We supply laboratories and freeze-drying workshops that need a bench pump to empty vessels and to back high-vacuum pumps.
Please design a two-stage, oil-sealed rotary vane vacuum pump, complete with its motor.

1. Volume is 3,000 a year. It sells in the middle of the market, so cost matters, but not ahead of service life.
2. Displacement: at least 2 L/s on a 50 Hz supply.
3. Total pressure with the inlet blanked off and the pump warm: 1.3 Pa or lower.
4. It runs continuously at inlet pressures below 1,000 Pa, in rooms up to 40 °C.
5. Some users pump damp gas. They must be able to set the pump by hand so that water vapour passes through and doesn't collect in the oil.
6. When the pump is switched off or the power fails, no oil may reach the vessel.
7. Supply is 220 V, 50 Hz, single phase. The motor must have standard mounting sizes, so that a local supplier can replace it.
8. The inlet takes hose of 30 mm bore and the exhaust hose of 24 mm bore, both pushed on from above. Both openings are kept free of dust in storage.
9. It stores in a space 570 mm long, 170 mm wide and 280 mm high, with its cord stowed.
10. Mass with oil: no more than 25 kg. One person must be able to lift it.
11. One 1 L bottle of oil fills it. The user can see the level, and can change the oil without taking the pump apart.
12. A service workshop must be able to renew vanes and valves with hand tools.

---

I start with the space and the drive. A four-pole motor on 50 Hz turns at about 1,400 rpm. A belt would let the pump turn slower and quieter, but it puts the motor beside or above the pump. An oil case about 132 mm wide beside a 136 mm motor takes 268 mm, and the shelf gives 170. Stacked, a 150 mm case and the motor reach 286 mm before feet or hose spigots, and the limit is 280. So the motor sits in line and drives directly, hung from a bracket that also carries the pump.

Displacement then fixes the first stage. I take a 60 mm bore and a 50 mm rotor set 5 mm off centre, with two vanes. With the vanes level, the pocket under them is about 700 mm². At 70 mm length that is 700 × 70 × 2 = 98 cm³ a turn, or 2.3 L/s. The second stage has the same section and half the length, 35 mm, because it receives gas that is already compressed.

Compression power peaks near 2.3 L/s × 100 kPa / e = 85 W. Friction and cold oil take far more, so I choose 0.37 kW in an IEC 71 B14 frame, bought with capacitors, switch and thermal protector. That is 2.5 N·m.

**A gap of 0.03 mm in five castings**

The rotor almost touches its bore at the top, and only oil in that gap separates inlet from outlet. Five iron pieces share the job: front cover, stator, middle plate, stator, rear cover. Dowels would need every bore placed within about 0.01 mm. Instead each joint has two M5 screws in 5.5 mm holes. The fitter pushes the rotor up in its bearing, sets the stator down on a 0.015 mm foil, tightens and draws the foil. Four M6 studs then lock the stack. With the journal centred the gap is 0.03 mm.

The drums are 0.05 mm shorter than their stators, so the faces are ground and meet without gaskets. Aluminium stators would be lighter, but over 70 mm and a 60 K rise they grow about 0.046 mm more than a steel rotor and nearly double that clearance. Hence cast iron, sand-cast, stress-relieved, ground and honed, with bores that run right through for the hone.

A one-piece rotor can't be assembled, since its 50 mm drums won't pass the 24 mm bore of a solid middle plate. I make two rotors in 42CrMo4, nitrided and ground, joined by two 4 mm pins at 7 mm radius. Even with the whole torque on them, each carries 2.5 / 0.014 = 179 N, or 14 MPa in shear.

The vanes are phenolic laminate with rounded tips. In the second stage, exhaust at 1 bar pushes on half a tip: 0.1 N/mm² × 35 mm × 4 mm = 14 N. Two springs between each pair of vanes give 17 to 19 N round the turn, and centrifugal force adds to that.

**Getting oil in, and keeping it out of the vessel**

An oil pump would feed the stages at any inlet pressure, but it adds a gear set. Below 1,000 Pa nearly a full atmosphere is available to draw oil in, so I let the vacuum do it. A 0.6 mm jet has 0.28 mm², and at about 9 m/s it passes 2.5 mL/s. The oil goes through the second rotor's stub to the rear bearing, along the rotor to the middle bearing, and by the jet into the second stage.

The same path would flood the pump once it stops, so a centrifugal valve on the stub guards it. Its 7 g weight, 13 mm from the axis, pulls 2.0 N at 1,400 rpm, against about 0.9 N of spring, vacuum and its own weight. It should open near 950 rpm and shut near 800 rpm on run-down. As a second barrier, oil rising in the inlet lifts a 20 mm float ball against an O-ring.

Each stage has a spring-steel reed over two 8 mm ports. The reeds lie in wells behind a weir 7 mm above their seats, so they stay covered even when the sump is low. The first stage's reed lets out surplus gas at high inlet pressure. At the front bearing two lip seals have sump oil between them, so what leaks inwards is oil and not air.

For damp gas, a knob on top admits air to the second stage through a 1.2 mm jet and a check ball, so vapour leaves before it condenses. Two turns open it fully. With the 60 K rise allowed for above, a bare brass knob would burn the fingers that set it, so it has a moulded plastic grip, open at the air hole and the stop screw. The grip is only 22 mm across, so that a screwdriver still passes it to the two screws of the ballast valve. At that rise, though, 2 mm of nylon bonded to brass gets nearly as hot and can still burn. How hot that grip gets in a 40 °C room has to be measured, and unless it's far cooler the stem must conduct less heat.

**The body round it**

The oil case is die-cast A380 with side walls just over 4 mm thick and eight fins a side, drafted for the die. Its floor falls from both sides to a gutter in line with the drain. The base is die-cast too. The bracket's inside is taller than its windows, so no metal core could be drawn; it is gravity die-cast A356 on a sand core. The seats for the pump's and the motor's spigots are then bored on one axis.

The coupling is two steel jaw hubs and a rubber spider. Two legs share the torque at about 16 mm radius: 79 N on 85 mm², or 0.9 MPa. It turns behind open windows that a hand can enter, so a steel tube stands round it as a fixed guard, 1.75 mm clear of the hubs. Two M4 screws hold the tube's feet to the bracket's wall on the pump's side, so it comes off only with tools, after the motor. The stowed plug lies over 15 mm clear of the tube.

The handle is moulded PA6-GF30. Steel spacers run through its legs, so the screws clamp steel and can't work loose as the nylon creeps. At 23 kg each leg carries 113 N on about 26 mm² under its washer, 4 MPa.

Inlet, canister, ballast tube and ballast knob are turned and plated. Reeds, their stops and the baffle are laser-cut, gaskets are cut with a rule die, and caps and feet are moulded rubber. The coupling's guard is laser-cut too, then rolled and welded along its seam. The knob's grip is moulded in the same nylon as the handle and bonded on. Motor, lip seals, O-rings, sight glass, balls, circlips and screws are bought.

Assembly starts with bracket, base and feet. The inner lip seal goes into the front cover first. The stack is built and set from there backwards, given its other two seals, oil valve and reeds, and bolted to the bracket. Coupling, guard and motor follow, then the case. Only the stator's socket centres the inlet, so the case screws are drawn tight after the inlet is in. Canister, ballast valve, fill plug, handle and caps finish it.

**Against the list**

1. Volume: the processes suit 3,000 a year, but the time to set four joints by hand isn't worked out. Price: not costed. Service life: not shown; reed fatigue and vane wear must be worked out.
2. Displacement: met, 2.3 L/s swept at 1,400 rpm.
3. Pressure of 1.3 Pa: to be tested.
4. Continuous running at 40 °C: to be tested.
5. Damp gas: provided for, to be tested. The check ball on its spring has a natural frequency near 67 Hz and is asked to open 47 times a second, which is a thin margin; if the ball lags, its spring must be stiffer.
6. No oil in the vessel: to be tested. Nothing isolates the line from air creeping back, so a vessel that must hold its vacuum needs its own valve.
7. Supply and motor: met, 220 V, 50 Hz, single phase, IEC 71 B14.
8. Hoses and caps: met, spigots of 30 and 24 mm, both upright and capped.
9. Space: met, 514.5 mm from drain plug to cowl, about 150 mm wide with the cord stowed, and 251 mm high over the exhaust cap.
10. Mass: 23 kg against 25 kg, met if the motor's assumed 8 kg is confirmed. One person's lift must be tried: the handle's 78 mm opening is tight and may have to grow.
11. Oil: met, 0.7 L, with a sight glass, filler and drain. A few millilitres stay at the far end of the floor, and some 25 mL in the valve wells.
12. Service: met, with some work. The case comes off once inlet and ballast valve are drawn out, and the reeds then lie under the splash baffle. For the second-stage vanes the oil valve and rear cover come off too. For the first-stage vanes the pumping unit is also unbolted through the bracket's windows and drawn back with its coupling hub; the hub, second stator and middle plate then come off, so that the first rotor can be drawn out to the rear. Every joint that was opened must then be set again.

The weak spot still open is the first stage's oil supply: it gets little more than what seeps from the middle bearing. Before release that flow must be worked out, and if it's short the middle plate needs a jet for this stage. Long running at high inlet pressure also weakens the feed to both stages; how long they stand that has to be settled too, or an oil pump added.

design.py (build123d, millimetres) builds the pieces and their assembly, and ends with product, the parts list, where each made piece names the folder of its shop programs. Its other words: bodies: what moves as one, the first standing still; joins: how the copies of a body hold; joints: a tree, each at 0 in the pose drawn; holds_by: the pair that keeps a setting, or hand, or load; loose: taken away before the rest moves; flexible: thin and springy; stops: copies that meet at the end of a range; followers: pushed along until they touch; springs: their two ends; cables: drawn only; order: each copy with the way it comes from, and how far; show: about six seconds of the product at work; limbs: a latch, tab or flap that bends as part of its piece; yearly: how many are made in a year; spec: the ratings, loads, sizes and flows of such a product; harnesses: wires and cables with their ends, holds and runs, cut to length; fills: oil, gas, sand, potting or vacuum in a vessel, not drawn. Part 1 of 3:

FILE: design.py
"""Two-stage oil-sealed rotary vane vacuum pump, 2 L/s, direct drive."""
from collections import namedtuple
from math import cos, hypot, radians, sin, sqrt, tan

from build123d import *


# Pieces on the shaft line are built along their own z; (u, v) is across and up from the shaft.
AXIS = 105
GASKET, SQUEEZED = 1, 0.8  # the rubber ones are drawn free, and sit in the smaller gap
PAPER, PAPER_ARM, PAPER_ROOT = 0.5, 13, 33  # the fibre gasket under the pumping unit is a narrow star, so that four bolts seat it
CLEAR = {3: 3.4, 4: 4.5, 5: 5.5, 6: 6.6}
COARSE = {2.5: 0.45, 3: 0.5, 4: 0.7, 5: 0.8, 6: 1}

# Base and feet
FOOT_H, FOOT_D, FOOT_SOLE, FOOT_WEB, FOOT_RECESS, FOOT_X = 13, 24, 20, 5, 10, 121
BASE_H, BASE_WALL, RAIL_Y = 17, 3, 50
RAIL_LOW, RAIL_TOP = (276, 40), (238, 32)
BRIDGE_W, BASE_BOSS_H, FOOT_SEAT = 82, 10, (17, 22)
FEET = [(x, y) for x in (-FOOT_X, FOOT_X) for y in (-RAIL_Y, RAIL_Y)]
BASE_BOLTS = [(x, y) for x in (-12, 12) for y in (-RAIL_Y, RAIL_Y)]

# Bracket, handle and nameplate
BRACKET_L, BRACKET_W, BRACKET_TOP = 80, 134, 85
BRACKET_LOW = FOOT_H + BASE_H - AXIS
BRACKET_END, BRACKET_SIDE, BRACKET_DECK, BOSS_D, BOSS_H, CASE_BOSS_H = 10, 6, 10, 15, 13, 20
WINDOW_W, WINDOW_LOW, WINDOW_TOP, WINDOW_R = 59, -45, 58, 4
MOTOR_SPIGOT, MOTOR_PCD, SHAFT_D, SHAFT_L, KEY_W = 70, 85, 14, 30, 5  # IEC 71 B14 face and shaft end
HANDLE_X, HANDLE_W, HANDLE_L, HANDLE_H, HANDLE_LEG, HANDLE_BAR, HANDLE_SINK = 21, 18, 108, 41, 15, 10, 11
HANDLE_Y = (HANDLE_L - HANDLE_LEG) / 2
SPACER_D, SPACER_L = 8, HANDLE_H - HANDLE_SINK  # right through the legs, so that the screws clamp steel only
GRIP_R, GRIP_SLOT, GRIP_PITCH = 1.2, 4, 7  # three rounded ribs under the bar
NAMEPLATE, NAMEPLATE_X = (44, 90, 0.5), 54

# Pumping unit
BORE_D, ROTOR_D, JOURNAL_D = 60, 50, 24  # 98 cm3 a turn, 2.3 L/s at 1400 rpm
ECC = (BORE_D - ROTOR_D) / 2
PLAY, END_PLAY, PRESS = 0.05, 0.05, 0.01  # on spigots, on the drums' lengths, and in pin holes
TOP_GAP, JOURNAL_PLAY = 0.03, 0.03
# The top gap is set in assembly. With the rotor pushed up in its bearing, the stator is pushed down on a 0.015 foil and clamped
# by its two setting screws, and the next plate is pushed down on the journal and clamped likewise; the studs then lock all
SETTING_ANGLE, SETTING_HEAD, SETTING_GRIP, FRONT_GRIP = 20, 9.5, 22, 12
LEAD_IN, LEAD_ANGLE = 0.7, 30  # at the mouth of each bore that takes a seal or a journal
UNDERCUT_D, UNDERCUT_W = 23.4, 1.5  # for the grinding wheel, at the root of each journal
FRONT_T, FIRST_L, MIDDLE_T, SECOND_L, REAR_T = 18, 70, 28, 35, 22  # stage ratio 2
FRONT_X = -PAPER - FRONT_T
FIRST_X = FRONT_X - FIRST_L
MIDDLE_X = FIRST_X - MIDDLE_T
SECOND_X = MIDDLE_X - SECOND_L
REAR_X = SECOND_X - REAR_T
STACK_R, STACK_TOP, SAND_DRAFT = 46, 48, 1
DECK, DECK_EDGE, WEIR_U, WEIR_V = 32, -6, -43, 39  # the valve wells: the oil that the second stage throws out keeps both full to the weir
STUD_R, STUD_L, STUD_SINK = 39, 175, 9.5
STUDS = [(STUD_R, -ECC), (0, STUD_R - ECC), (-STUD_R, -ECC), (0, -STUD_R - ECC)]
PUMP_BOLTS = [(-34, 32), (34, 32), (25, -34), (-25, -34)]
NOSE_D, NOSE_L = 45, 18
SEAL_BORE, SEAL_D, SEAL_W, STUB_D, REAR_SEAL_D = 20, 35, 7, 12, 30  # ISO 6194 lip seals
SEAL_CLIP, SEAL_CLIP_T = (37, 2, 1.6), 1.5  # DIN 472 groove: diameter, start and width
INNER_SEAL_Z = SEAL_CLIP[1] + SEAL_CLIP[2]
SEAL_FEED, SEAL_VENT, SEAL_OILWAY_Z = (14, 5), (8, 12.5), 14  # the front bearing and both its seals stand in the sump's oil
LINK_U, LINK_V, LINK_D, LINK_DEPTH = 17, 21, 12, 15  # passage between the stages
OILWAY_R, OILWAY_D = 8.5, 4  # through the second rotor, beside its slot, to the middle bearing
JET_D, JET_Z, JET_FLOOR, JET_END = 0.6, -7.5, 11.4, -2.3  # it passes 2.5 mL/s, along a groove in the rear journal to the vent
VENT_U, VENT_W, VENT_DEPTH = -27, 3, 2  # a groove from the room between the vanes to the pocket that is cut off from the inlet
JOURNAL_L = MIDDLE_T / 2 - 0.5
DRIVE_PIN_R, DRIVE_PIN_D, DRIVE_PIN_L = 7, 4, 16  # lightly pressed, and shut in between the rotors
SHAFT_STEPS = [(JOURNAL_D - JOURNAL_PLAY, 9), (SEAL_BORE, 27), (SHAFT_D - 0.02, 46)]  # diameter, and the x at which it ends
KEY_L, KEY_SINK = 14, 3  # DIN 6885
VANE_T, VANE_H, POCKET_D, POCKET_L = 8, 27, 5, 12
VANE_PLAY, VANE_END_PLAY = 0.08, {FIRST_L: 0.16, SECOND_L: 0.1}  # hot and wet, a long vane grows 0.11 more than its stator
SLOT_RUNOUT, SLOT_R = 1.5, 0.5  # the slot runs on into the undercuts, so that oil gets out past the ends of the vanes
VANE_R = (VANE_T - VANE_PLAY) / 2
VANE_SPRING = {"wire": 0.6, "outer": 4.5, "active_coils": 18, "free_length": 38}
GUIDE_D, GUIDE_L, GUIDE_SINK = 3, 40, 6  # free in both vanes, and too long to leave either
FIRST_ANGLE, SECOND_ANGLE = 45, -45

# Oil valve on the second rotor's stub
# All oil for the stages passes it: the weight flies out above 950 rpm, and its spring shuts the feed as the pump runs down.
STUB_Z, STUB_THREAD, STUB_THREAD_L = -REAR_T - 1, 8, 7
STUB_END, STUB_RELIEF = STUB_Z - STUB_THREAD_L, (STUB_THREAD - 1.6, STUB_Z - 1.6, 1.6)
VALVE_D, VALVE_L, VALVE_Z, VALVE_BORE, VALVE_SEAT_R, VALVE_PORT, VALVE_PIN_R, VALVE_PIN_D = 52, 16, 9.5, 10, 6, 2, 23, 3
WEIGHT_D, WEIGHT_L, WEIGHT_POCKET, TIP_D, TIP_SOCKET, TIP_SINK = VALVE_BORE - 0.1, 13, 8, 4, 3.8, 2.7
TIP_R = VALVE_SEAT_R + sqrt(TIP_D**2 - VALVE_PORT**2) / 2
WEIGHT_R = TIP_R + TIP_D / 2 - TIP_SINK
VALVE_LIFT = VALVE_PIN_R - VALVE_PIN_D / 2 - WEIGHT_R - WEIGHT_L
VALVE_SPRING, VALVE_FITTED = {"wire": 0.3, "outer": 4.5, "active_coils": 8, "free_length": 14}, WEIGHT_POCKET + VALVE_LIFT

# Exhaust valves and splash baffle
PORT_U, PORT_D, PORT_PITCH, REED_U = -14, 8, 16, -38
REED_T, REED_W, REED_BACK, REED_ROOT, REED_NECK, REED_PAD = 0.3, 30, 4.5, 7.5, 5, 13
REED_REACH = PORT_U - REED_U
STOP_T, STOP_R, STOP_LEG, REED_LIFT = 1.5, 1.5, 22, 5
SPLASH, SPLASH_X, SPLASH_Y = (146, 42, 1.5), -77, -19
SPLASH_SCREWS = [FRONT_X + FRONT_T / 2, MIDDLE_X + MIDDLE_T / 2]

# Oil case
CASE_L, CASE_TOP, CASE_LOW, CASE_FLANGE, CASE_END = 199, 83, -67, 7, 6
CASE_HALF, CASE_CROWN, CASE_WALL, CASE_ROOF = 56, 50.5, 4, 4.5
FLOOR_FALL, GASKET_LAND, GASKET_EAR = 2, 5, 7.5  # the floor is a gutter to the drain; the gasket is a narrow rubber frame
CASE_DRAFT, CORE_DRAFT = 0.5, 0.7
FINS, FIN_TOP, FIN_PITCH, FIN_REACH, FIN_T = 8, 64, 15.5, 65.5, 5.5
FIN_LOW, SHOULDER, FLANGE_WAIST = FIN_TOP - (FINS - 1) * FIN_PITCH, (40, 74.5), 62.5
CASE_SCREWS = [(u, v) for u in (-58, 58) for v in (76, -55)]
GLASS_V, GLASS_THREAD, GLASS_D, DRAIN_V, DRAIN_THREAD, DRAIN_D = 40, 27, 35, -56.5, 10, 14
SPOT_FACE, GLASS_RECESS, GLASS_GLAND, DRAIN_WASHER_T = 0.3, 31, 1.2, 1  # both closures are drawn tight on metal
CASE_X = -SQUEEZED - CASE_L
ROOF = AXIS + CASE_TOP
PORT_Z = ROOF + SQUEEZED

# Inlet: spigot for 30 mm vacuum hose, DN25 bore
INLET_X, INLET_Y, INLET_D, INLET_BORE, INLET_H = -40, 22, 30, 25, 46
INLET_FLANGE_D, INLET_FLANGE_T, INLET_SCREWS = 56, 4, [(0, -21.5), (0, 21.5)]
INLET_SINK = 2.2  # flush heads in wide holes, so that only the stator's socket centres the inlet
SOCKET_D, SOCKET_L, INTAKE_D, INTAKE_V = 32, 13, 20, 4
FLOAT_D, FLOAT_ROOM, SEAT_D, SEAT_CORD, SEAT_LIP, SEAT_Z = 20, 26, 16, 2.5, 19.5, -22  # the float shuts on an O-ring
SEAT_GROOVE = (SEAT_D + 2 * SEAT_CORD, SEAT_Z - 1, 2)
REST_T, REST_HOLE = 1, 5
SCREEN_Z, SCREEN_T, SCREEN_LEDGE = 0, 1, 22
SCREEN_CLIP, SCREEN_CLIP_T = (26.2, SCREEN_Z + SCREEN_T, 1.3), 1.2  # DIN 472
REST_Z = AXIS + STACK_TOP - SOCKET_L
INLET_DROP = PORT_Z - REST_Z - REST_T - 0.8  # clear of the float's rest wherever the case sits on its screws
INLET_GROOVE = (29, 4 - INLET_DROP, 2.65)  # root, start and width, for an O-ring of 2 mm cord
INLET_CAP, EXHAUST_CAP, CAP_TOP, CAP_GRIP = (34, 23, 36), (28, 26, 33), 2.5, 0.4  # skirt, height, lip

# Exhaust canister
EXHAUST_X, EXHAUST_Y, CAN_D, CAN_H, SPOUT_D, SPOUT_BORE, SPOUT_H = -85, -15, 48, 36, 24, 18, 60
CAN_BORE, CAN_ROOF, CAN_SCREW_R = 43, 4, 18
CAN_SCREWS = [(-CAN_SCREW_R, 0), (CAN_SCREW_R, 0)]
CAN_DRAINS = [(0, -CAN_SCREW_R), (0, CAN_SCREW_R)]
MIST_D, MIST_H, MIST_THREAD, MIST_NECK, MIST_BORE = 24, 26, 20, 7, 15

# Gas ballast valve (heights from the top of the rear cover) and fill plug
BALLAST_X, BALLAST_Y, BALLAST_Z = REAR_X + REAR_T / 2, -20, AXIS + STACK_TOP
TUBE_D, TUBE_FIT, TUBE_BORE, TUBE_THREAD, TUBE_NOSE = 14, 12, 5, 10, 7
TUBE_DROP, TUBE_SHOULDER, TUBE_NECK, TUBE_THREAD_END, TUBE_TOP = 10, PORT_Z - BALLAST_Z, 45.5, 54, 56
TUBE_GROOVES = [(9.7, -7, 2), (9.7, 42.5, 2)]  # for O-rings of 1.5 mm cord
TUBE_WAIST = (8, TUBE_NECK, 5)  # the knob's stop screw runs in it
OVAL, OVAL_T, OVAL_SCREWS = [(12, -20, 8), (12, 20, 8), (-12, 20, 8), (-12, -20, 8)], 2.5, [(0, -14), (0, 14)]  # corners and their radii
KNOB_D, KNOB_H, KNOB_Z, KNOB_SKIRT, KNOB_THREAD_END, KNOB_TURN = 18, 19, 40, 6, 15.5, 540
KNOB_LIFT, KNOB_STOP_D, KNOB_STOP_L = 2, 2.5, 5  # two turns, with the skirt still on its O-ring
KNOB_STOP_Z = TUBE_NECK + TUBE_WAIST[2] - KNOB_LIFT - KNOB_STOP_D / 2 - KNOB_Z
DISC_D, DISC_T = TUBE_THREAD - 1, 1.5
KNOB_ROOM = TUBE_TOP - KNOB_Z + DISC_T - 0.2
KNOB_GRIP_D, KNOB_GRIP_LOW, KNOB_GRIP_ROOF, KNOB_GRIP_HOLE = 22, 1, 2, 3.5  # a screwdriver still passes it to the flange's screws
BALL_D, BALL_LIFT, BALL_TRAVEL, CHECK_FLOOR, BALLAST_PORT = 10, 1.5, 3.6, 30, (-21, -19)
BALL_Z = -TUBE_DROP - sqrt(BALL_D**2 - TUBE_BORE**2) / 2
CHECK_SPRING = {"wire": 0.5, "outer": 8, "active_coils": 6, "free_length": 13.5}  # 67 Hz with the PTFE ball, which opens 47 times a second
CHECK_FITTED = CHECK_FLOOR + BALL_Z - sqrt(BALL_D**2 - (CHECK_SPRING["outer"] - 2 * CHECK_SPRING["wire"]) ** 2) / 2
FILL_X, FILL_Y, FILL_THREAD, FILL_NECK, FILL_FLANGE, FILL_HEAD, FILL_H, FILL_GLAND = -176, 26, 16, 8, 25, 20, 14, 1.5

# Jaw coupling
HUB_D, HUB_BOSS, HUB_L, HUB_BOSS_L, JAW_H, JAW_BORE = 42, 30, 20, 9, 11, 23
SPIDER_T, SPIDER_LEG, SPIDER_BORE, SPIDER_PLAY = 12, 8, 16, 1
KEYWAY_TOP, SET_SCREW_Z = 9.3, 14
GUARD_BORE, GUARD_T, GUARD_L = NOSE_D + 0.5, 1, BRACKET_L - BRACKET_END - 3  # it ends just short of the motor's spigot
GUARD_FEET, GUARD_SCREWS = (68, 10, 2), [(-29.5, 0), (29.5, 0)]  # they pass through the bore for that spigot
PUMP_HUB_X = SHAFT_STEPS[1][1]
MOTOR_HUB_X = PUMP_HUB_X + 2 * HUB_L + SPIDER_T + SPIDER_PLAY  # each hub stands against its shaft's shoulder

# Motor: lengths from its flange face; its windings, bearings and fan are left out
SHIELD_END, FRAME_END, MOTOR_L, FRAME_D, COWL_D, MOTOR_JOURNAL = 29, 150, 225, 116, 136, 17
LUG_R, LUG_ANGLES, COWL_SCREWS = 63, (30, 150, 270), (90, 210, 330)
CAPACITOR_ANGLE, CAPACITOR_R, CAPACITOR_D, CAPACITOR_FROM, CAPACITOR_TO = 43, 73, 41, 41, 143
BOX_AT, BOX_W, BOX_RIM, BOX_TOP, GLAND_V, GLAND_END = 62, 61, 72, 97, 82, 104
SWITCH_W, SWITCH_L, SWITCH_H, SWITCH_THROW = 25, 31, 8, 8
PLUG_D, PLUG_TAIL = 36, 36
PLUG_AT = (43, -33, AXIS + BRACKET_LOW + BRACKET_DECK + PLUG_D / 2)

UP, DOWN, LEFT, RIGHT, FROM_TOP = (0, 0, 1), (0, 0, -1), (-1, 0, 0), (1, 0, 0), (0, -1, 0)
Holes = namedtuple("Holes", "name places along d depth kind pitch", defaults=("drill", None))


def level(points, z):
    return [(u, v, z) for u, v in points]


def polar(r, angle):
    return r * cos(radians(angle)), r * sin(radians(angle))


def on_roof(x, y, offsets=((0, 0),)):
    return [(y + dy, CASE_TOP, x + dx + SQUEEZED) for dx, dy in offsets]


def pilot(h):
    """Diameter and depth of the drilled hole under a thread or a reamed seat."""
    if h.kind == "tap":
        pitch = h.pitch or COARSE[h.d]
        return h.d - pitch, h.depth + 3 * pitch
    return (round(h.d - 0.2, 1), h.depth + 1) if h.kind == "ream" else (h.d, h.depth)


def setting_places(joint):
    """The two setting screws of a joint, counted from the front; those of the next joint lean the other way."""
    return [(u, v - ECC) for u, v in (polar(r, SETTING_ANGLE * (-1) ** joint) for r in (STUD_R, -STUD_R))]


def setting_holes(joint, z, along, t, grip=SETTING_GRIP):
    places = level(setting_places(joint), z)
    return [Holes("setting screw heads", places, along, SETTING_HEAD, t - grip, "flat")] * (t > grip) + [Holes("setting screws", places, along, CLEAR[5], t + 1)]


def setting_threads(joint, z, along):
    return Holes("setting screw threads", level(setting_places(joint), z), along, 5, 10, "tap")


def stud_holes(t):
    """From both faces of a stator or the middle plate."""
    return [Holes("stud holes", level(STUDS, z), way, CLEAR[6], t / 2 + 1) for z, way in ((0, UP), (t, DOWN))]


def valve_holes(t):
    pair = [(t - PORT_PITCH) / 2, (t + PORT_PITCH) / 2]
    return [Holes("exhaust ports", [(PORT_U, DECK, z) for z in pair], FROM_TOP, PORT_D, 15),
            Holes("reed screws", [(REED_U, DECK, z) for z in pair], FROM_TOP, 4, 10, "tap")]


def baffle_thread(t):
    return Holes("baffle screw", [(SPLASH_Y, STACK_TOP, t / 2)], FROM_TOP, 4, 10, "tap")


MOTOR_BOLTS = [polar(MOTOR_PCD / 2, a) for a in range(45, 360, 90)]
BASE_HOLES = [Holes("foot screws", level(FEET, 0), UP, 4, 8, "tap"),
              Holes("bracket screws", level(BASE_BOLTS, BASE_H), DOWN, CLEAR[6], BASE_BOSS_H + 1)]
BRACKET_HOLES = [Holes("case screws", level(CASE_SCREWS, 0), UP, 6, 14, "tap"),
                 Holes("pump bolts", level(PUMP_BOLTS, 0), UP, CLEAR[6], BOSS_H + 1),
                 Holes("motor bolts", level(MOTOR_BOLTS, BRACKET_L), DOWN, CLEAR[6], BRACKET_END + 1),
                 Holes("guard screws", level(GUARD_SCREWS, BRACKET_END), DOWN, 4, 5.5, "tap"),
                 Holes("handle screws", [(u, BRACKET_TOP, HANDLE_X) for u in (-HANDLE_Y, HANDLE_Y)], FROM_TOP, 5, BRACKET_DECK + 2, "tap"),
                 Holes("base screws", [(y, BRACKET_LOW, BRACKET_L / 2 + x) for x, y in BASE_BOLTS], (0, 1, 0), 6, BRACKET_DECK + 2, "tap")]
FRONT_HOLES = [*setting_holes(1, FRONT_T, DOWN, FRONT_T, FRONT_GRIP), Holes("studs", level(STUDS, 0), UP, 6, 11, "tap"),
               Holes("pump bolts", level(PUMP_BOLTS, FRONT_T), DOWN, 6, 11.5, "tap"), baffle_thread(FRONT_T),
               Holes("oilways from seal to seal", level([SEAL_FEED, SEAL_VENT], FRONT_T + NOSE_L - SEAL_W), DOWN, 3, FRONT_T + NOSE_L - 2 * SEAL_W - INNER_SEAL_Z + 0.5),
               Holes("oil feed to the seals", [(STACK_R, SEAL_FEED[1], SEAL_OILWAY_Z)], LEFT, 4, STACK_R - 10),
               Holes("vent of the seals", [(SEAL_VENT[0], STACK_TOP, SEAL_OILWAY_Z)], FROM_TOP, 4, STACK_TOP - SEAL_VENT[1])]
FIRST_STATOR_HOLES = [*stud_holes(FIRST_L), *valve_holes(FIRST_L), setting_threads(1, FIRST_L, DOWN), setting_threads(2, 0, UP)]
SECOND_STATOR_HOLES = [*stud_holes(SECOND_L), *valve_holes(SECOND_L), *setting_holes(3, 0, UP, SECOND_L), setting_threads(4, 0, UP)]
MIDDLE_HOLES = [*stud_holes(MIDDLE_T), *setting_holes(2, 0, UP, MIDDLE_T), setting_threads(3, 0, UP), baffle_thread(MIDDLE_T),
                Holes("oilway from well to well", [(-28, (DECK + WEIR_V) / 2, 0)], UP, CLEAR[5], MIDDLE_T + 1),
                Holes("link from first stage", [(-LINK_U, LINK_V, MIDDLE_T)], DOWN, LINK_D, MIDDLE_T / 2 + 5),
                Holes("link to second stage", [(LINK_U, LINK_V, 0)], UP, LINK_D, MIDDLE_T / 2 + 5),
                Holes("cross passage", [(STACK_R, LINK_V, MIDDLE_T / 2)], LEFT, 8.5, STACK_R + LINK_U),
                Holes("passage plug", [(STACK_R, LINK_V, MIDDLE_T / 2)], LEFT, 10, 10, "tap", 1)]  # for a DIN 906 taper plug, drawn parallel
BALLAST_MOUTH = [(BALLAST_Y, STACK_TOP, REAR_T / 2)]
REAR_HOLES = [*setting_holes(4, 0, UP, REAR_T), Holes("stud holes", level(STUDS, REAR_T), DOWN, CLEAR[6], REAR_T + 0.5),
              Holes("flutes past the open check ball", [(BALLAST_Y + u, STACK_TOP, REAR_T / 2) for u in (-4.2, 4.2)], FROM_TOP, 3, 25),
              Holes("ballast jet", level([BALLAST_PORT], REAR_T), DOWN, 1.2, REAR_T / 2 - 1),
              Holes("ballast socket", BALLAST_MOUTH, FROM_TOP, TUBE_FIT, 19, "ream"),
              Holes("check spring seat", BALLAST_MOUTH, FROM_TOP, 8.5, CHECK_FLOOR, "flat"),
              Holes("ballast passage", BALLAST_MOUTH, FROM_TOP, 6, STACK_TOP - BALLAST_PORT[1] + 1)]
CASE_HOLES = [Holes("case screws", level(CASE_SCREWS, 0), DOWN, CLEAR[6], CASE_FLANGE + 1),
              Holes("sight glass seat", [(0, GLASS_V, -CASE_L)], UP, GLASS_D + 1, SPOT_FACE, "flat"),
              Holes("O-ring recess", [(0, GLASS_V, -CASE_L)], UP, GLASS_RECESS, SPOT_FACE + GLASS_GLAND, "flat"),
              Holes("drain seat", [(0, DRAIN_V, -CASE_L)], UP, DRAIN_D + 1, SPOT_FACE, "flat"),
              Holes("sight glass", [(0, GLASS_V, -CASE_L)], UP, GLASS_THREAD, CASE_END + 3, "tap", 1.5),
              Holes("drain", [(0, DRAIN_V, -CASE_L)], UP, DRAIN_THREAD, CASE_END + 3, "tap", 1),
              Holes("inlet opening", on_roof(INLET_X, INLET_Y), FROM_TOP, SOCKET_D + 1, 7, "flat"),
              Holes("inlet screws", on_roof(INLET_X, INLET_Y, INLET_SCREWS), FROM_TOP, 4, 9, "tap"),
              Holes("exhaust opening", on_roof(EXHAUST_X, EXHAUST_Y), FROM_TOP, MIST_THREAD, 9, "tap", 1),
              Holes("oil return holes", on_roof(EXHAUST_X, EXHAUST_Y, CAN_DRAINS), FROM_TOP, 2.5, 8),
              Holes("canister and ballast screws", on_roof(EXHAUST_X, EXHAUST_Y, CAN_SCREWS) + on_roof(BALLAST_X, BALLAST_Y, OVAL_SCREWS), FROM_TOP, 3, 9, "tap"),
              Holes("ballast opening", on_roof(BALLAST_X, BALLAST_Y), FROM_TOP, TUBE_D + 0.5, 8),
              Holes("filler", on_roof(FILL_X, FILL_Y), FROM_TOP, FILL_THREAD, 10, "tap", 1.5)]
FIRST_ROTOR_HOLES = [Holes("drive pins", [(0, v, -JOURNAL_L) for v in (-DRIVE_PIN_R, DRIVE_PIN_R)], UP, DRIVE_PIN_D - PRESS, DRIVE_PIN_L / 2, "ream")]
SECOND_ROTOR_HOLES = [Holes("drive pin sockets", [(u, 0, SECOND_L + JOURNAL_L) for u in (-DRIVE_PIN_R, DRIVE_PIN_R)], DOWN, DRIVE_PIN_D + 0.2, 9),
                      Holes("oilway", [(0, OILWAY_R, SECOND_L + JOURNAL_L)], DOWN, OILWAY_D, 38), Holes("oilway", [(0, OILWAY_R, -JOURNAL_L)], UP, OILWAY_D, 24.5),
                      Holes("stub's bore", [(0, 0, STUB_END)], UP, 3, -JOURNAL_L - STUB_END),
                      Holes("stub's outlet", [(0, STUB_D / 2, -JOURNAL_L - 1.5)], FROM_TOP, 2, STUB_D / 2),
                      Holes("oil jet", [(0, JET_FLOOR, JET_Z)], FROM_TOP, JET_D, 1.5)]
OIL_VALVE_HOLES = [Holes("weight's bore", [(VALVE_D / 2, 0, VALVE_Z)], LEFT, VALVE_BORE, VALVE_D / 2 - VALVE_SEAT_R, "flat"),
                   Holes("seat", [(VALVE_SEAT_R, 0, VALVE_Z)], LEFT, VALVE_PORT, 3),
                   Holes("oil inlet", [(VALVE_SEAT_R + 1, 0, VALVE_L)], DOWN, 3, 3),
                   Holes("pin", [(VALVE_PIN_R, 0, VALVE_L)], DOWN, VALVE_PIN_D - 2 * PRESS, VALVE_L + 1, "ream"),
                   Holes("stub", [(0, 0, 0)], UP, STUB_THREAD, STUB_THREAD_L + 1.5, "tap", 1)]
INLET_HOLES = [Holes("screw heads", level(INLET_SCREWS, INLET_FLANGE_T), DOWN, 8.5, INLET_SINK, "flat"),
               Holes("screw holes", level(INLET_SCREWS, INLET_FLANGE_T), DOWN, 4.8, INLET_FLANGE_T + 1)]
MIST_HOLES = [Holes("gas outlets", [(*polar(MIST_D / 2, a), 14)], (*polar(-1, a), 0), 8, 7) for a in range(45, 360, 90)]
CAN_HOLES = [Holes("screws", level(CAN_SCREWS, CAN_H), DOWN, CLEAR[3], CAN_ROOF + 1)]
KNOB_HOLES = [Holes("air inlet", [(0, -KNOB_D / 2, TUBE_THREAD_END - KNOB_Z - 0.5)], (0, 1, 0), 2, KNOB_D / 2 - 2),
              Holes("stop screw", [(0, KNOB_D / 2, KNOB_STOP_Z)], (0, -1, 0), KNOB_STOP_D, KNOB_STOP_L + 1, "tap")]
HUB_HOLES = [Holes("set screw", [(HUB_D / 2, 0, SET_SCREW_Z)], LEFT, 5, HUB_D / 2 - SHAFT_D / 2, "tap")]

# Half sections (r, z) of the turned pieces, rising in z
INLET_LOWER = [(SOCKET_D / 2 - 0.6, -INLET_DROP), (SOCKET_D / 2 - PLAY, 1.5 - INLET_DROP), (SOCKET_D / 2 - PLAY, 0), (INLET_FLANGE_D / 2, 0)]
INLET_UPPER = [(INLET_FLANGE_D / 2, INLET_FLANGE_T - 1), (INLET_FLANGE_D / 2 - 1, INLET_FLANGE_T), (INLET_D / 2 - 0.5, INLET_FLANGE_T),
               (INLET_D / 2 - 1, INLET_FLANGE_T + 0.5), (INLET_D / 2 - 1, INLET_H - 20), (INLET_D / 2, INLET_H - 17), (INLET_D / 2, INLET_H - 3), (INLET_D / 2 - 1, INLET_H)]
INLET_CHAMBER = [(FLOAT_ROOM / 2, -INLET_DROP), (FLOAT_ROOM / 2, SEAT_Z - 5), (SEAT_LIP / 2, SEAT_Z - 2), (SEAT_LIP / 2, SEAT_Z), (SEAT_D / 2 + 0.5, SEAT_Z)]
INLET_THROAT = [(SEAT_D / 2 + 0.5, SEAT_Z + 3), (SCREEN_LEDGE / 2, SEAT_Z + 3.9), (SCREEN_LEDGE / 2, SCREEN_Z), (INLET_BORE / 2, SCREEN_Z), (INLET_BORE / 2, INLET_H)]
CAN_OUTSIDE = [(CAN_D / 2, 0), (CAN_D / 2, CAN_H - 1.5), (CAN_D / 2 - 1.5, CAN_H), (SPOUT_D / 2, CAN_H), (SPOUT_D / 2, SPOUT_H - 2), (SPOUT_D / 2 - 1, SPOUT_H)]
CAN_INSIDE = [(CAN_BORE / 2, 0), (CAN_BORE / 2, CAN_H - CAN_ROOF), (SPOUT_BORE / 2, CAN_H - CAN_ROOF), (SPOUT_BORE / 2, SPOUT_H)]
MIST_OUTSIDE = [(MIST_THREAD / 2 - 0.7, -MIST_NECK), (MIST_THREAD / 2, 0.7 - MIST_NECK), (MIST_THREAD / 2, 0), (MIST_D / 2, 0), (MIST_D / 2, MIST_H)]
MIST_RELIEF = (MIST_THREAD - 1.6, -1.6, 1.6)
TUBE_LOWER = [(TUBE_FIT / 2 - 0.5, -TUBE_DROP), (TUBE_FIT / 2 - PLAY, 1 - TUBE_DROP), (TUBE_FIT / 2 - PLAY, 1), (TUBE_D / 2, 1)]
TUBE_UPPER = [(TUBE_D / 2, TUBE_SHOULDER), (TUBE_FIT / 2 - PLAY, TUBE_SHOULDER), (TUBE_FIT / 2 - PLAY, TUBE_NECK), (TUBE_THREAD / 2, TUBE_NECK),
              (TUBE_THREAD / 2, TUBE_THREAD_END - 0.5), (TUBE_NOSE / 2, TUBE_TOP)]
KNOB_OUTSIDE = [(KNOB_D / 2 - 0.5, 0), (KNOB_D / 2, 0.5), (KNOB_D / 2, KNOB_H - 1), (KNOB_D / 2 - 1, KNOB_H)]
HUB_OUTSIDE = [(HUB_BOSS / 2 - 0.5, 0), (HUB_BOSS / 2, 0.5), (HUB_BOSS / 2, HUB_BOSS_L), (HUB_D / 2 - 0.5, HUB_BOSS_L), (HUB_D / 2, HUB_BOSS_L + 0.5), (HUB_D / 2, HUB_L + JAW_H)]


# Features that several pieces share
def rod(d, z0, z1, at=((0, 0),), mode=Mode.ADD):
    with Locations(*level(at, (z0 + z1) / 2)):
        Cylinder(d / 2, abs(z1 - z0), mode=mode)


def bore(d, z0, z1, at=((0, 0),)):
    rod(d, z0, z1, at, Mode.SUBTRACT)


def drill(holes):
    for h in holes:
        d, depth = pilot(h)
        point = 0 if h.kind == "flat" else d / 2 * tan(radians(20))
        with BuildPart() as tool:
            spin([(0, 0), (d / 2, 0), (d / 2, depth), (0, depth + point)])
            rod(h.d, 0, h.depth)
        with Locations(*[Plane(place, z_dir=h.along) for place in h.places]):
            add(tool.part, mode=Mode.SUBTRACT)


def spin(points, mode=Mode.ADD):
    with BuildSketch(Plane.XZ) as half:
        Polygon(*points, align=None)
    revolve(half.sketch, Axis.Z, mode=mode)


def groove(root, z, width):
    spin([(root / 2, z), (root / 2 + 2, z), (root / 2 + 2, z + width), (root / 2, z + width)], Mode.SUBTRACT)


def inner_groove(d, z, width):
    bore(d, z, z + width)


def lead_in(mouth, along, d):
    with Locations(Plane(mouth, z_dir=along)):
        Cone(d / 2 + LEAD_IN, d / 2 - LEAD_IN, 2 * LEAD_IN / tan(radians(LEAD_ANGLE)), align=(Align.CENTER, Align.CENTER, Align.MIN), mode=Mode.SUBTRACT)


def panel(width, low, top, r):
    with BuildSketch() as s, Locations((0, (low + top) / 2)):
        RectangleRounded(width, top - low, r)
    return s.sketch


def rounded(corners):
    """An outline of corners (x, y, radius)."""
    with BuildSketch() as s:
        Polygon(*[corner[:2] for corner in corners], align=None)
        for x, y, r in corners:
            fillet(s.vertices().sort_by_distance((x, y, 0))[0], r)
    return s.sketch


def make_ring(inner, outer, h):
    with BuildPart() as p:
        rod(outer, 0, h)
        bore(inner, 0, h)
    return p.part


# Frame
def base_body(inset):
    """Two rails with sloped ends and the bridge between them; with an inset, the hollow under them."""
    top = BASE_H - inset
    with BuildPart() as p:
        for z in (0, top):
            length, width = (a + (b - a) * z / BASE_H for a, b in zip(RAIL_LOW, RAIL_TOP))
            with BuildSketch(Plane.XY.offset(z)), Locations((0, RAIL_Y)):
                Rectangle(length - 3 * inset, width - 2 * inset)
        loft(ruled=True)
        fillet(p.edges().filter_by_position(Axis.Z, 1, top), 1.5 if inset else 2.5)
        mirror(about=Plane.XZ)
        with BuildSketch(Plane.XZ) as bridge:
            Trapezoid(BRIDGE_W - 2 * inset, top, 86, align=(Align.CENTER, Align.MIN))
            fillet(bridge.vertices().group_by(Axis.Y)[-1], 1)
        extrude(amount=RAIL_Y, both=True)
    return p.part


def base_hollow():
    with BuildPart() as p:
        add(base_body(BASE_WALL))
        for places, z, d in ((FEET, 0, 9), (BASE_BOLTS, BASE_H - BASE_BOSS_H, 12)):
            with BuildPart(mode=Mode.PRIVATE) as boss:
                with BuildSketch():
                    if places is FEET:
                        Circle(FOOT_SEAT[1] / 2)
                        Circle(FOOT_SEAT[0] / 2, mode=Mode.SUBTRACT)
                    Circle(d / 2)
                    Rectangle(2, RAIL_LOW[1])
                extrude(amount=BASE_H, taper=-2)
                spin([(0, 0), (d / 2 - 3.2, 0), (d / 2 - 3.6, 8), (0, 8)], Mode.SUBTRACT)  # cored lead for the drill
            with Locations(*level(places, z)):
                add(boss.part, mode=Mode.SUBTRACT)
    return p.part


def make_base():
    with BuildPart() as p:
        add(base_body(0))
        add(base_hollow(), mode=Mode.SUBTRACT)
        drill(BASE_HOLES)
    return p.part


def make_foot():
    with BuildPart() as p:
        spin([(0, 0), (FOOT_SOLE / 2, 0), (FOOT_D / 2, FOOT_H), (0, FOOT_H)])
        fillet(p.edges().filter_by(GeomType.CIRCLE).sort_by(Axis.Z)[0], 2)
        bore(FOOT_RECESS, 0, FOOT_H - FOOT_WEB)
        bore(CLEAR[4], 0, FOOT_H)
    return p.part


def bracket_hollow(reach=BRACKET_W / 2):
    """The room round the coupling, with a window to each side and bosses for the screws."""
    with BuildPart() as p:
        with Locations((0, (BRACKET_LOW + BRACKET_TOP) / 2, BRACKET_L / 2)):
            Box(BRACKET_W - 2 * BRACKET_SIDE, BRACKET_TOP - BRACKET_LOW - 2 * BRACKET_DECK, BRACKET_L - 2 * BRACKET_END)
        fillet(p.edges(), WINDOW_R)
        with BuildSketch(Plane.YZ), Locations(((WINDOW_LOW + WINDOW_TOP) / 2, BRACKET_L / 2)):
            RectangleRounded(WINDOW_TOP - WINDOW_LOW, WINDOW_W, WINDOW_R)
        extrude(amount=reach, both=True)
        bore(BOSS_D, 0, BOSS_H, PUMP_BOLTS)
        fillet(p.edges().filter_by(lambda e: e.is_closed).group_by(Axis.Z)[0], 2)
        bore(BOSS_D - 2, 0, CASE_BOSS_H, CASE_SCREWS)
    return p.part


def make_bracket():
    with BuildPart() as p:
        with Locations((0, (BRACKET_LOW + BRACKET_TOP) / 2, BRACKET_L / 2)):
            Box(BRACKET_W, BRACKET_TOP - BRACKET_LOW, BRACKET_L)
        add(bracket_hollow(), mode=Mode.SUBTRACT)
        bore(NOSE_D, 0, BRACKET_END)
        bore(MOTOR_SPIGOT, BRACKET_L - BRACKET_END, BRACKET_L)
        drill(BRACKET_HOLES)
    return p.part


def handle_hollow(under=HANDLE_H - HANDLE_BAR):
    """The finger opening, the slots under the bar and the cored legs."""
    with BuildPart() as p:
        for width, count, height in ((2 * HANDLE_W, 1, under), (GRIP_SLOT + 0.6, 2, HANDLE_H - 3.5)):
            with BuildSketch(), GridLocations(GRIP_PITCH, 0, count, 1):
                Rectangle(width, HANDLE_L - 2 * HANDLE_LEG)
            extrude(amount=height, taper=0.6)
        for d, height in ((SPACER_D, SPACER_L), (SPACER_D + 2, SPACER_L - 4)):
            with BuildSketch(), GridLocations(0, 2 * HANDLE_Y, 1, 2):
                Circle(d / 2 + 0.4)
            extrude(amount=height, taper=0.6)
    return p.part


def make_handle():
    with BuildPart() as p:
        with BuildSketch():
            RectangleRounded(HANDLE_W, HANDLE_L, 2)
        extrude(amount=HANDLE_H, taper=0.6)
        fillet(p.edges().group_by(Axis.Z)[-1], 1)
        add(handle_hollow(), mode=Mode.SUBTRACT)
        fillet(p.edges().filter_by(Axis.Y).filter_by_position(Axis.Z, HANDLE_H - HANDLE_BAR - 0.1, HANDLE_H - HANDLE_BAR + 0.1), GRIP_R)
        with BuildSketch(Plane.XY.offset(HANDLE_H - HANDLE_SINK)), GridLocations(0, 2 * HANDLE_Y, 1, 2):
            Circle(5.5)
        extrude(amount=HANDLE_SINK, taper=-1, mode=Mode.SUBTRACT)
    return p.part


def make_nameplate():
    with BuildPart() as p:
        with BuildSketch():
            RectangleRounded(*NAMEPLATE[:2], 1.5)
        extrude(amount=NAMEPLATE[2])
    return p.part


# Oil case
def case_section(inset, roof, fall=0):
    """The case without its fins: a broad middle between a narrower crown and sump."""
    upper, lower = FIN_TOP + FIN_T / 2 - inset, FIN_LOW - FIN_T / 2 + inset
    half = [(CASE_CROWN - inset, CASE_LOW + inset + fall), (CASE_CROWN - inset, lower - 3), (CASE_HALF - inset, lower),
            (CASE_HALF - inset, upper), (CASE_CROWN - inset, upper + 4), (CASE_CROWN - inset, roof)]
    with BuildSketch() as s:
        Polygon(*both_sides(half), (0, CASE_LOW + inset), align=None)
    return s.sketch


def case_room():
    with BuildPart() as p:
        extrude(case_section(CASE_WALL, CASE_TOP - CASE_ROOF, FLOOR_FALL), CASE_L - CASE_END, taper=CORE_DRAFT)
        fillet(p.edges().filter_by_position(Axis.Z, 1, CASE_L), 1)
    return p.part.mirror(Plane.XY)


def both_sides(half):
    return half + [(-u, *rest) for u, *rest in reversed(half)]


def flange_outline(top):
    """It is waisted between the screws, so that the fins run on over it."""
    side = FIN_REACH + 0.5
    half = [(side, CASE_LOW - 1), (side, FIN_LOW + 1), (FLANGE_WAIST, FIN_LOW + 4), (FLANGE_WAIST, FIN_TOP - 4), (side, FIN_TOP - 1), (side, top)]
    return both_sides([(u, v, 2) for u, v in half])


def case_outside():
    top_fin = [(FIN_REACH, FIN_TOP - FIN_T / 2, 2.5), (FIN_REACH, FIN_TOP + 2, 2.5), (*SHOULDER, 2.5)]  # its back slopes up to the crown
    with BuildPart() as p:
        with BuildSketch() as finned:
            add(case_section(0, CASE_TOP + 3))
            with Locations(*[(0, FIN_TOP - k * FIN_PITCH) for k in range(1, FINS)]):
                SlotOverall(2 * FIN_REACH, FIN_T)
            add(rounded(both_sides(top_fin)))
            fillet([v for v in finned.vertices() if abs(abs(v.X) - CASE_HALF) < 0.01], 0.8)
        extrude(amount=CASE_L, taper=CASE_DRAFT)
        extrude(rounded(flange_outline(CASE_TOP + 3)), CASE_FLANGE, taper=1.5)
        split(bisect_by=Plane.XZ.offset(-CASE_TOP))
    return p.part.mirror(Plane.XY)


def make_oil_case():
    with BuildPart() as p:
        add(case_outside())
        add(case_room(), mode=Mode.SUBTRACT)
        drill(CASE_HOLES)
    return p.part


def case_gasket_outlines():
    """The rim, and the opening that leaves an ear round each screw."""
    (u, top), (_, low), side = *CASE_SCREWS[2:], FLANGE_WAIST - GASKET_LAND
    opening = [(u - GASKET_EAR, CASE_LOW + CASE_WALL, 2), (u - GASKET_EAR, low + GASKET_EAR, 4.5), (side, low + GASKET_EAR, 2),
               (side, top - GASKET_EAR, 2), (u - GASKET_EAR, top - GASKET_EAR, 4.5), (u - GASKET_EAR, CASE_TOP - CASE_ROOF, 2)]
    return flange_outline(CASE_TOP), both_sides(opening)


def make_case_gasket():
    rim, opening = case_gasket_outlines()
    with BuildPart() as p:
        extrude(rounded(rim), GASKET)
        extrude(rounded(opening), GASKET, mode=Mode.SUBTRACT)
        bore(CLEAR[6], 0, GASKET, CASE_SCREWS)
    return p.part


def pump_gasket_outline():
    corners, half = [], PAPER_ARM / 2
    for u, v in reversed(PUMP_BOLTS):
        reach = hypot(u, v)
        arm = [(PAPER_ROOT, -half, 3), (reach + half + 0.5, -half, 6), (reach + half + 0.5, half, 6), (PAPER_ROOT, half, 3)]
        corners += [((a * u - b * v) / reach, (a * v + b * u) / reach, r) for a, b, r in arm]
    return corners


def make_pump_gasket():
    with BuildPart() as p:
        extrude(rounded(pump_gasket_outline()), PAPER)
        bore(NOSE_D + 0.5, 0, PAPER)
        bore(CLEAR[6], 0, PAPER, PUMP_BOLTS)
    return p.part


# Pumping unit
def plate_blank(t, stock=0):
    """A stator or plate, drafted both ways from its middle; stock lies on both faces and the top."""
    with BuildPart() as p:
        with BuildSketch(Plane.XY.offset(t / 2)), Locations((0, -ECC)):
            Circle(STACK_R)
            Rectangle(2 * STACK_R, ECC + STACK_TOP + (stock or 1), align=(Align.CENTER, Align.MIN))
        extrude(amount=t / 2 + stock, taper=SAND_DRAFT)
        mirror(about=Plane.XY.offset(t / 2))
        if not stock:
            split(bisect_by=Plane.XZ.offset(-STACK_TOP))
    return p.part


def make_front_cover():
    end = FRONT_T + NOSE_L
    with BuildPart() as p:
        add(plate_blank(FRONT_T))
        rod(NOSE_D - PLAY, FRONT_T, end)
        bore(JOURNAL_D, 0, end)
        bore(SEAL_D, end - SEAL_W, end)
        lead_in((0, 0, end), DOWN, SEAL_D)
        bore(SEAL_D, 0, INNER_SEAL_Z + SEAL_W)
        lead_in((0, 0, 0), UP, SEAL_D)
        inner_groove(*SEAL_CLIP)
        drill(FRONT_HOLES)
    return p.part


def stator(t, holes):
    with BuildPart() as p:
        add(plate_blank(t))
        bore(BORE_D, 0, t, [(0, -ECC)])
        for floor, width in ((WEIR_V, STACK_R), (DECK, DECK_EDGE - WEIR_U)):
            with Locations((DECK_EDGE, floor, 0)):
                Box(width, STACK_TOP, t, align=(Align.MAX, Align.MIN, Align.MIN), mode=Mode.SUBTRACT)
        drill(holes)
    return p.part


def make_first_stator():
    mouth = [(INLET_Y, STACK_TOP, INLET_X - FIRST_X)]
    with BuildPart() as p:
        add(stator(FIRST_L, FIRST_STATOR_HOLES))
        bore(LINK_D, 0, LINK_DEPTH, [(-LINK_U, LINK_V)])
        drill([Holes("inlet socket", mouth, FROM_TOP, SOCKET_D, SOCKET_L, "flat"), Holes("intake", mouth, FROM_TOP, INTAKE_D, STACK_TOP - INTAKE_V, "flat")])
        lead_in(*mouth, FROM_TOP, SOCKET_D)
    return p.part


def make_second_stator():
    with BuildPart() as p:
        add(stator(SECOND_L, SECOND_STATOR_HOLES))
        bore(LINK_D, SECOND_L - LINK_DEPTH, SECOND_L, [(LINK_U, LINK_V)])
    return p.part


def bearing_plate(t):
    """The plate behind a stage, with the groove that vents the room between its vanes."""
    with BuildPart() as p:
        add(plate_blank(t))
        bore(JOURNAL_D, 0, t)
        lead_in((0, 0, t), DOWN, JOURNAL_D)
        with BuildSketch(Plane.XY.offset(t)), Locations((VENT_U / 2, 0)):
            SlotCenterToCenter(-VENT_U, VENT_W)
        extrude(amount=-VENT_DEPTH, mode=Mode.SUBTRACT)
    return p.part


def make_middle_plate():
    with BuildPart() as p:
        add(bearing_plate(MIDDLE_T))
        lead_in((0, 0, 0), UP, JOURNAL_D)
        drill(MIDDLE_HOLES)
    return p.part


def make_rear_cover():
    with BuildPart() as p:
        add(bearing_plate(REAR_T))
        bore(REAR_SEAL_D, 0, SEAL_W)
        lead_in((0, 0, 0), UP, REAR_SEAL_D)
        drill(REAR_HOLES)
        lead_in(*BALLAST_MOUTH, FROM_TOP, TUBE_FIT)
    return p.part


def rotor_steps(length):
    """(diameter, from, to) of the rear journal, the drum and what lies in front of it."""
    front = [(d, x - FIRST_X) for d, x in SHAFT_STEPS] if length == FIRST_L else [(JOURNAL_D - JOURNAL_PLAY, length + JOURNAL_L)]
    ends = [(JOURNAL_D - JOURNAL_PLAY, END_PLAY / 2), (ROTOR_D - 2 * TOP_GAP, length - END_PLAY / 2), *front]
    return [(d, z0, z1) for (d, z1), z0 in zip(ends, [-JOURNAL_L] + [z for _, z in ends])]


def rotor_outline(length, stock=0):
    points = []
    for k, (d, z0, z1) in enumerate(rotor_steps(length)):
        r = d / 2 + stock
        if k == 0:
            points += [(r - 0.5, z0), (r, z0 + 1), (r, z1 - stock)]
        elif k == 1:
            points += [(r, z0 - stock), (r, z1 + stock)]
        else:
            points += [(r, points[-1][1]), (r, z1 - 1), (r - 0.5, z1)]
    return points


def stub_outline(stock=0):
    r = STUB_D / 2 + stock
    return [(STUB_THREAD / 2 - 0.7, STUB_END), (STUB_THREAD / 2, STUB_END + 0.7), (STUB_THREAD / 2, STUB_Z), (r - 0.5, STUB_Z), (r, STUB_Z + 1), (r, -JOURNAL_L)]


def undercuts(length, stock=0):
    return [(UNDERCUT_D, z, UNDERCUT_W) for z in (END_PLAY / 2 - stock - UNDERCUT_W, length - END_PLAY / 2 + stock)]


def rotor(length, stub=()):
    outline = [*stub, *rotor_outline(length)]
    with BuildPart() as p:
        spin([(0, outline[0][1]), *outline, (0, outline[-1][1])])
        for cut in undercuts(length):
            groove(*cut)
        with BuildSketch(Plane.YZ), Locations((0, length / 2)):
            RectangleRounded(VANE_T, length + 2 * SLOT_RUNOUT, SLOT_R)
        extrude(amount=ROTOR_D / 2, both=True, mode=Mode.SUBTRACT)
    return p.part


def keyseat(z):
    with BuildSketch(Plane.YZ.offset(SHAFT_D / 2 - KEY_SINK)) as s, Locations((0, z)):
        SlotOverall(KEY_L, KEY_W, rotation=90)
    extrude(s.sketch, KEY_W, mode=Mode.SUBTRACT)


def make_first_rotor():
    with BuildPart() as p:
        add(rotor(FIRST_L))
        keyseat(PUMP_HUB_X + HUB_L / 2 - FIRST_X)
        drill(FIRST_ROTOR_HOLES)
    return p.part


def make_second_rotor():
    with BuildPart() as p:
        add(rotor(SECOND_L, stub_outline()))
        groove(*STUB_RELIEF)
        with BuildSketch(Plane.XZ.offset(-JET_FLOOR)), Locations((0, (JET_Z + JET_END) / 2)):
            SlotCenterToCenter(JET_END - JET_Z, VENT_W, rotation=90)
        extrude(amount=-1, mode=Mode.SUBTRACT)
        drill(SECOND_ROTOR_HOLES)
    return p.part


def make_oil_valve_body():
    with BuildPart() as p:
        rod(VALVE_D, 0, VALVE_L)
        drill(OIL_VALVE_HOLES)
    return p.part


def make_oil_valve_weight():
    with BuildPart() as p:
        rod(WEIGHT_D, 0, WEIGHT_L)
        bore(TIP_SOCKET, 0, TIP_SINK)
        bore(POCKET_D, WEIGHT_L - WEIGHT_POCKET, WEIGHT_L)
    return p.part


def vane_holes(length):
    rows = (length / 4, 3 * length / 4)
    return [Holes("spring pockets", [(0, 0, z) for z in rows], RIGHT, POCKET_D, POCKET_L, "flat"),
            Holes("guide pin holes", [(POCKET_L, 0, z) for z in rows], RIGHT, GUIDE_D + 0.2, GUIDE_SINK)]


def vane(length):
    with BuildPart() as p:
        with BuildSketch(Plane.XY.offset(VANE_END_PLAY[length] / 2)):
            Rectangle(VANE_H - VANE_R, 2 * VANE_R, align=(Align.MIN, Align.CENTER))
            with Locations((VANE_H - VANE_R, 0)):
                Circle(VANE_R)
        extrude(amount=length - VANE_END_PLAY[length])
        drill(vane_holes(length))
    return p.part


def make_long_vane():
    return vane(FIRST_L)


def make_short_vane():
    return vane(SECOND_L)


def vane_back(angle):
    """How far from the shaft's axis the back of a vane lies when its tip touches the bore."""
    across, up = polar(ECC, angle)
    return sqrt((BORE_D / 2 - VANE_R) ** 2 - across**2) - up + VANE_R - VANE_H


VANE_FITTED = 2 * POCKET_L + vane_back(FIRST_ANGLE) + vane_back(FIRST_ANGLE + 180)


def coil(spring, fitted):
    return make_ring(spring["outer"] - 2 * spring["wire"], spring["outer"], fitted)  # the room that the coils fill


def make_vane_spring():
    return coil(VANE_SPRING, VANE_FITTED)


def make_oil_valve_spring():
    return coil(VALVE_SPRING, VALVE_FITTED)


def make_check_spring():
    return coil(CHECK_SPRING, CHECK_FITTED)


REED_SCREWS = [(0, -PORT_PITCH / 2), (0, PORT_PITCH / 2)]


def make_reed():
    with BuildPart() as p:
        with BuildSketch() as s:
            with Locations(((REED_ROOT - REED_BACK) / 2, 0)):
                RectangleRounded(REED_ROOT + REED_BACK, REED_W, 1.5)
            with Locations(*REED_SCREWS):
                Rectangle(REED_REACH, REED_NECK, align=(Align.MIN, Align.CENTER))
                with Locations((REED_REACH, 0)):
                    Circle(REED_PAD / 2)
            fillet([v for v in s.vertices() if abs(abs(abs(v.Y) - PORT_PITCH / 2) - REED_NECK / 2) < 0.01], 2)
        extrude(amount=REED_T)
        bore(CLEAR[4], 0, REED_T, REED_SCREWS)
    return p.part


def make_reed_stop():
    with BuildPart() as p:
        with Locations((-REED_BACK, 0, 0)):
            Box(REED_BACK + REED_ROOT, REED_W, STOP_T, align=(Align.MIN, Align.CENTER, Align.MIN))
        revolve(p.faces().sort_by(Axis.X)[-1], Axis((REED_ROOT, 0, STOP_T + STOP_R), (0, -1, 0)), REED_LIFT)
        extrude(p.faces().filter_by(lambda f: f.normal_at().X > 0.9), STOP_LEG)
        bore(CLEAR[4], 0, STOP_T, REED_SCREWS)
    return p.part


def make_splash_baffle():
    with BuildPart() as p:
        with BuildSketch():
            RectangleRounded(*SPLASH[:2], 3)
        extrude(amount=SPLASH[2])
        bore(CLEAR[4], 0, SPLASH[2], [(x - SPLASH_X, 0) for x in SPLASH_SCREWS])
    return p.part


# Ports
def make_inlet():
    with BuildPart() as p:
        spin(INLET_LOWER + INLET_UPPER + (INLET_CHAMBER + INLET_THROAT)[::-1])
        groove(*INLET_GROOVE)
        inner_groove(*SEAT_GROOVE)
        inner_groove(*SCREEN_CLIP)
        drill(INLET_HOLES)
    return p.part


def make_inlet_gasket():
    with BuildPart() as p:
        add(make_ring(SOCKET_D, INLET_FLANGE_D, GASKET))
        bore(CLEAR[4], 0, GASKET, INLET_SCREWS)
    return p.part


def make_float_rest():
    with BuildPart() as p:
        add(make_ring(REST_HOLE, SOCKET_D - 0.4, REST_T))
        bore(6.5, 0, REST_T, [polar(7.8, a) for a in range(0, 360, 60)])
    return p.part


def cap(spigot, skirt, height, lip):
    """A dust cap, with z = 0 on the mouth that it closes; it is stretched over its spigot."""
    with BuildPart() as p:
        rod(lip, 0, CAP_TOP)
        fillet(p.edges().sort_by(Axis.Z)[-1], 1)
        rod(skirt, CAP_TOP - height, 0)
        bore(spigot - CAP_GRIP, CAP_TOP - height, 0)
    return p.part


def make_inlet_cap():
    return cap(INLET_D, *INLET_CAP)


def make_exhaust_cap():
    return cap(SPOUT_D, *EXHAUST_CAP)

def make_canister():
    with BuildPart() as p:
        spin(CAN_OUTSIDE + CAN_INSIDE[::-1])
        drill(CAN_HOLES)
    return p.part


def make_canister_gasket():
    with BuildPart() as p:
        add(make_ring(MIST_D + 1, CAN_D, GASKET))
        bore(CLEAR[3], 0, GASKET, CAN_SCREWS + CAN_DRAINS)
    return p.part


def make_mist_baffle():
    """A closed thimble that throws the exhaust against the canister's wall."""
    with BuildPart() as p:
        spin([(0, -MIST_NECK), *MIST_OUTSIDE, (0, MIST_H)])
        groove(*MIST_RELIEF)
        drill([Holes("bore", [(0, 0, -MIST_NECK)], UP, MIST_BORE, MIST_H + 1), *MIST_HOLES])
    return p.part


def make_ballast_tube():
    with BuildPart() as p:
        spin([(TUBE_BORE / 2, -TUBE_DROP), *TUBE_LOWER, *TUBE_UPPER, (TUBE_BORE / 2, TUBE_TOP)])
        for cut in (*TUBE_GROOVES, TUBE_WAIST):
            groove(*cut)
    return p.part


def oval(hole, t):
    with BuildPart() as p:
        extrude(rounded(OVAL), t)
        bore(hole, 0, t)
        bore(CLEAR[3], 0, t, OVAL_SCREWS)
    return p.part


def make_ballast_flange():
    return oval(TUBE_FIT + 0.1, OVAL_T)


def make_ballast_gasket():
    return oval(TUBE_D, GASKET)


def make_ballast_knob():
    with BuildPart() as p:
        spin([(TUBE_FIT / 2, 1), (TUBE_FIT / 2 + 0.5, 0), *KNOB_OUTSIDE, (0, KNOB_H), (0, KNOB_SKIRT), (TUBE_FIT / 2, KNOB_SKIRT)])  # its knurl is drawn smooth
        bore(TUBE_THREAD, 0, KNOB_THREAD_END)
        bore(DISC_D, 0, KNOB_ROOM)
        drill(KNOB_HOLES)
    return p.part
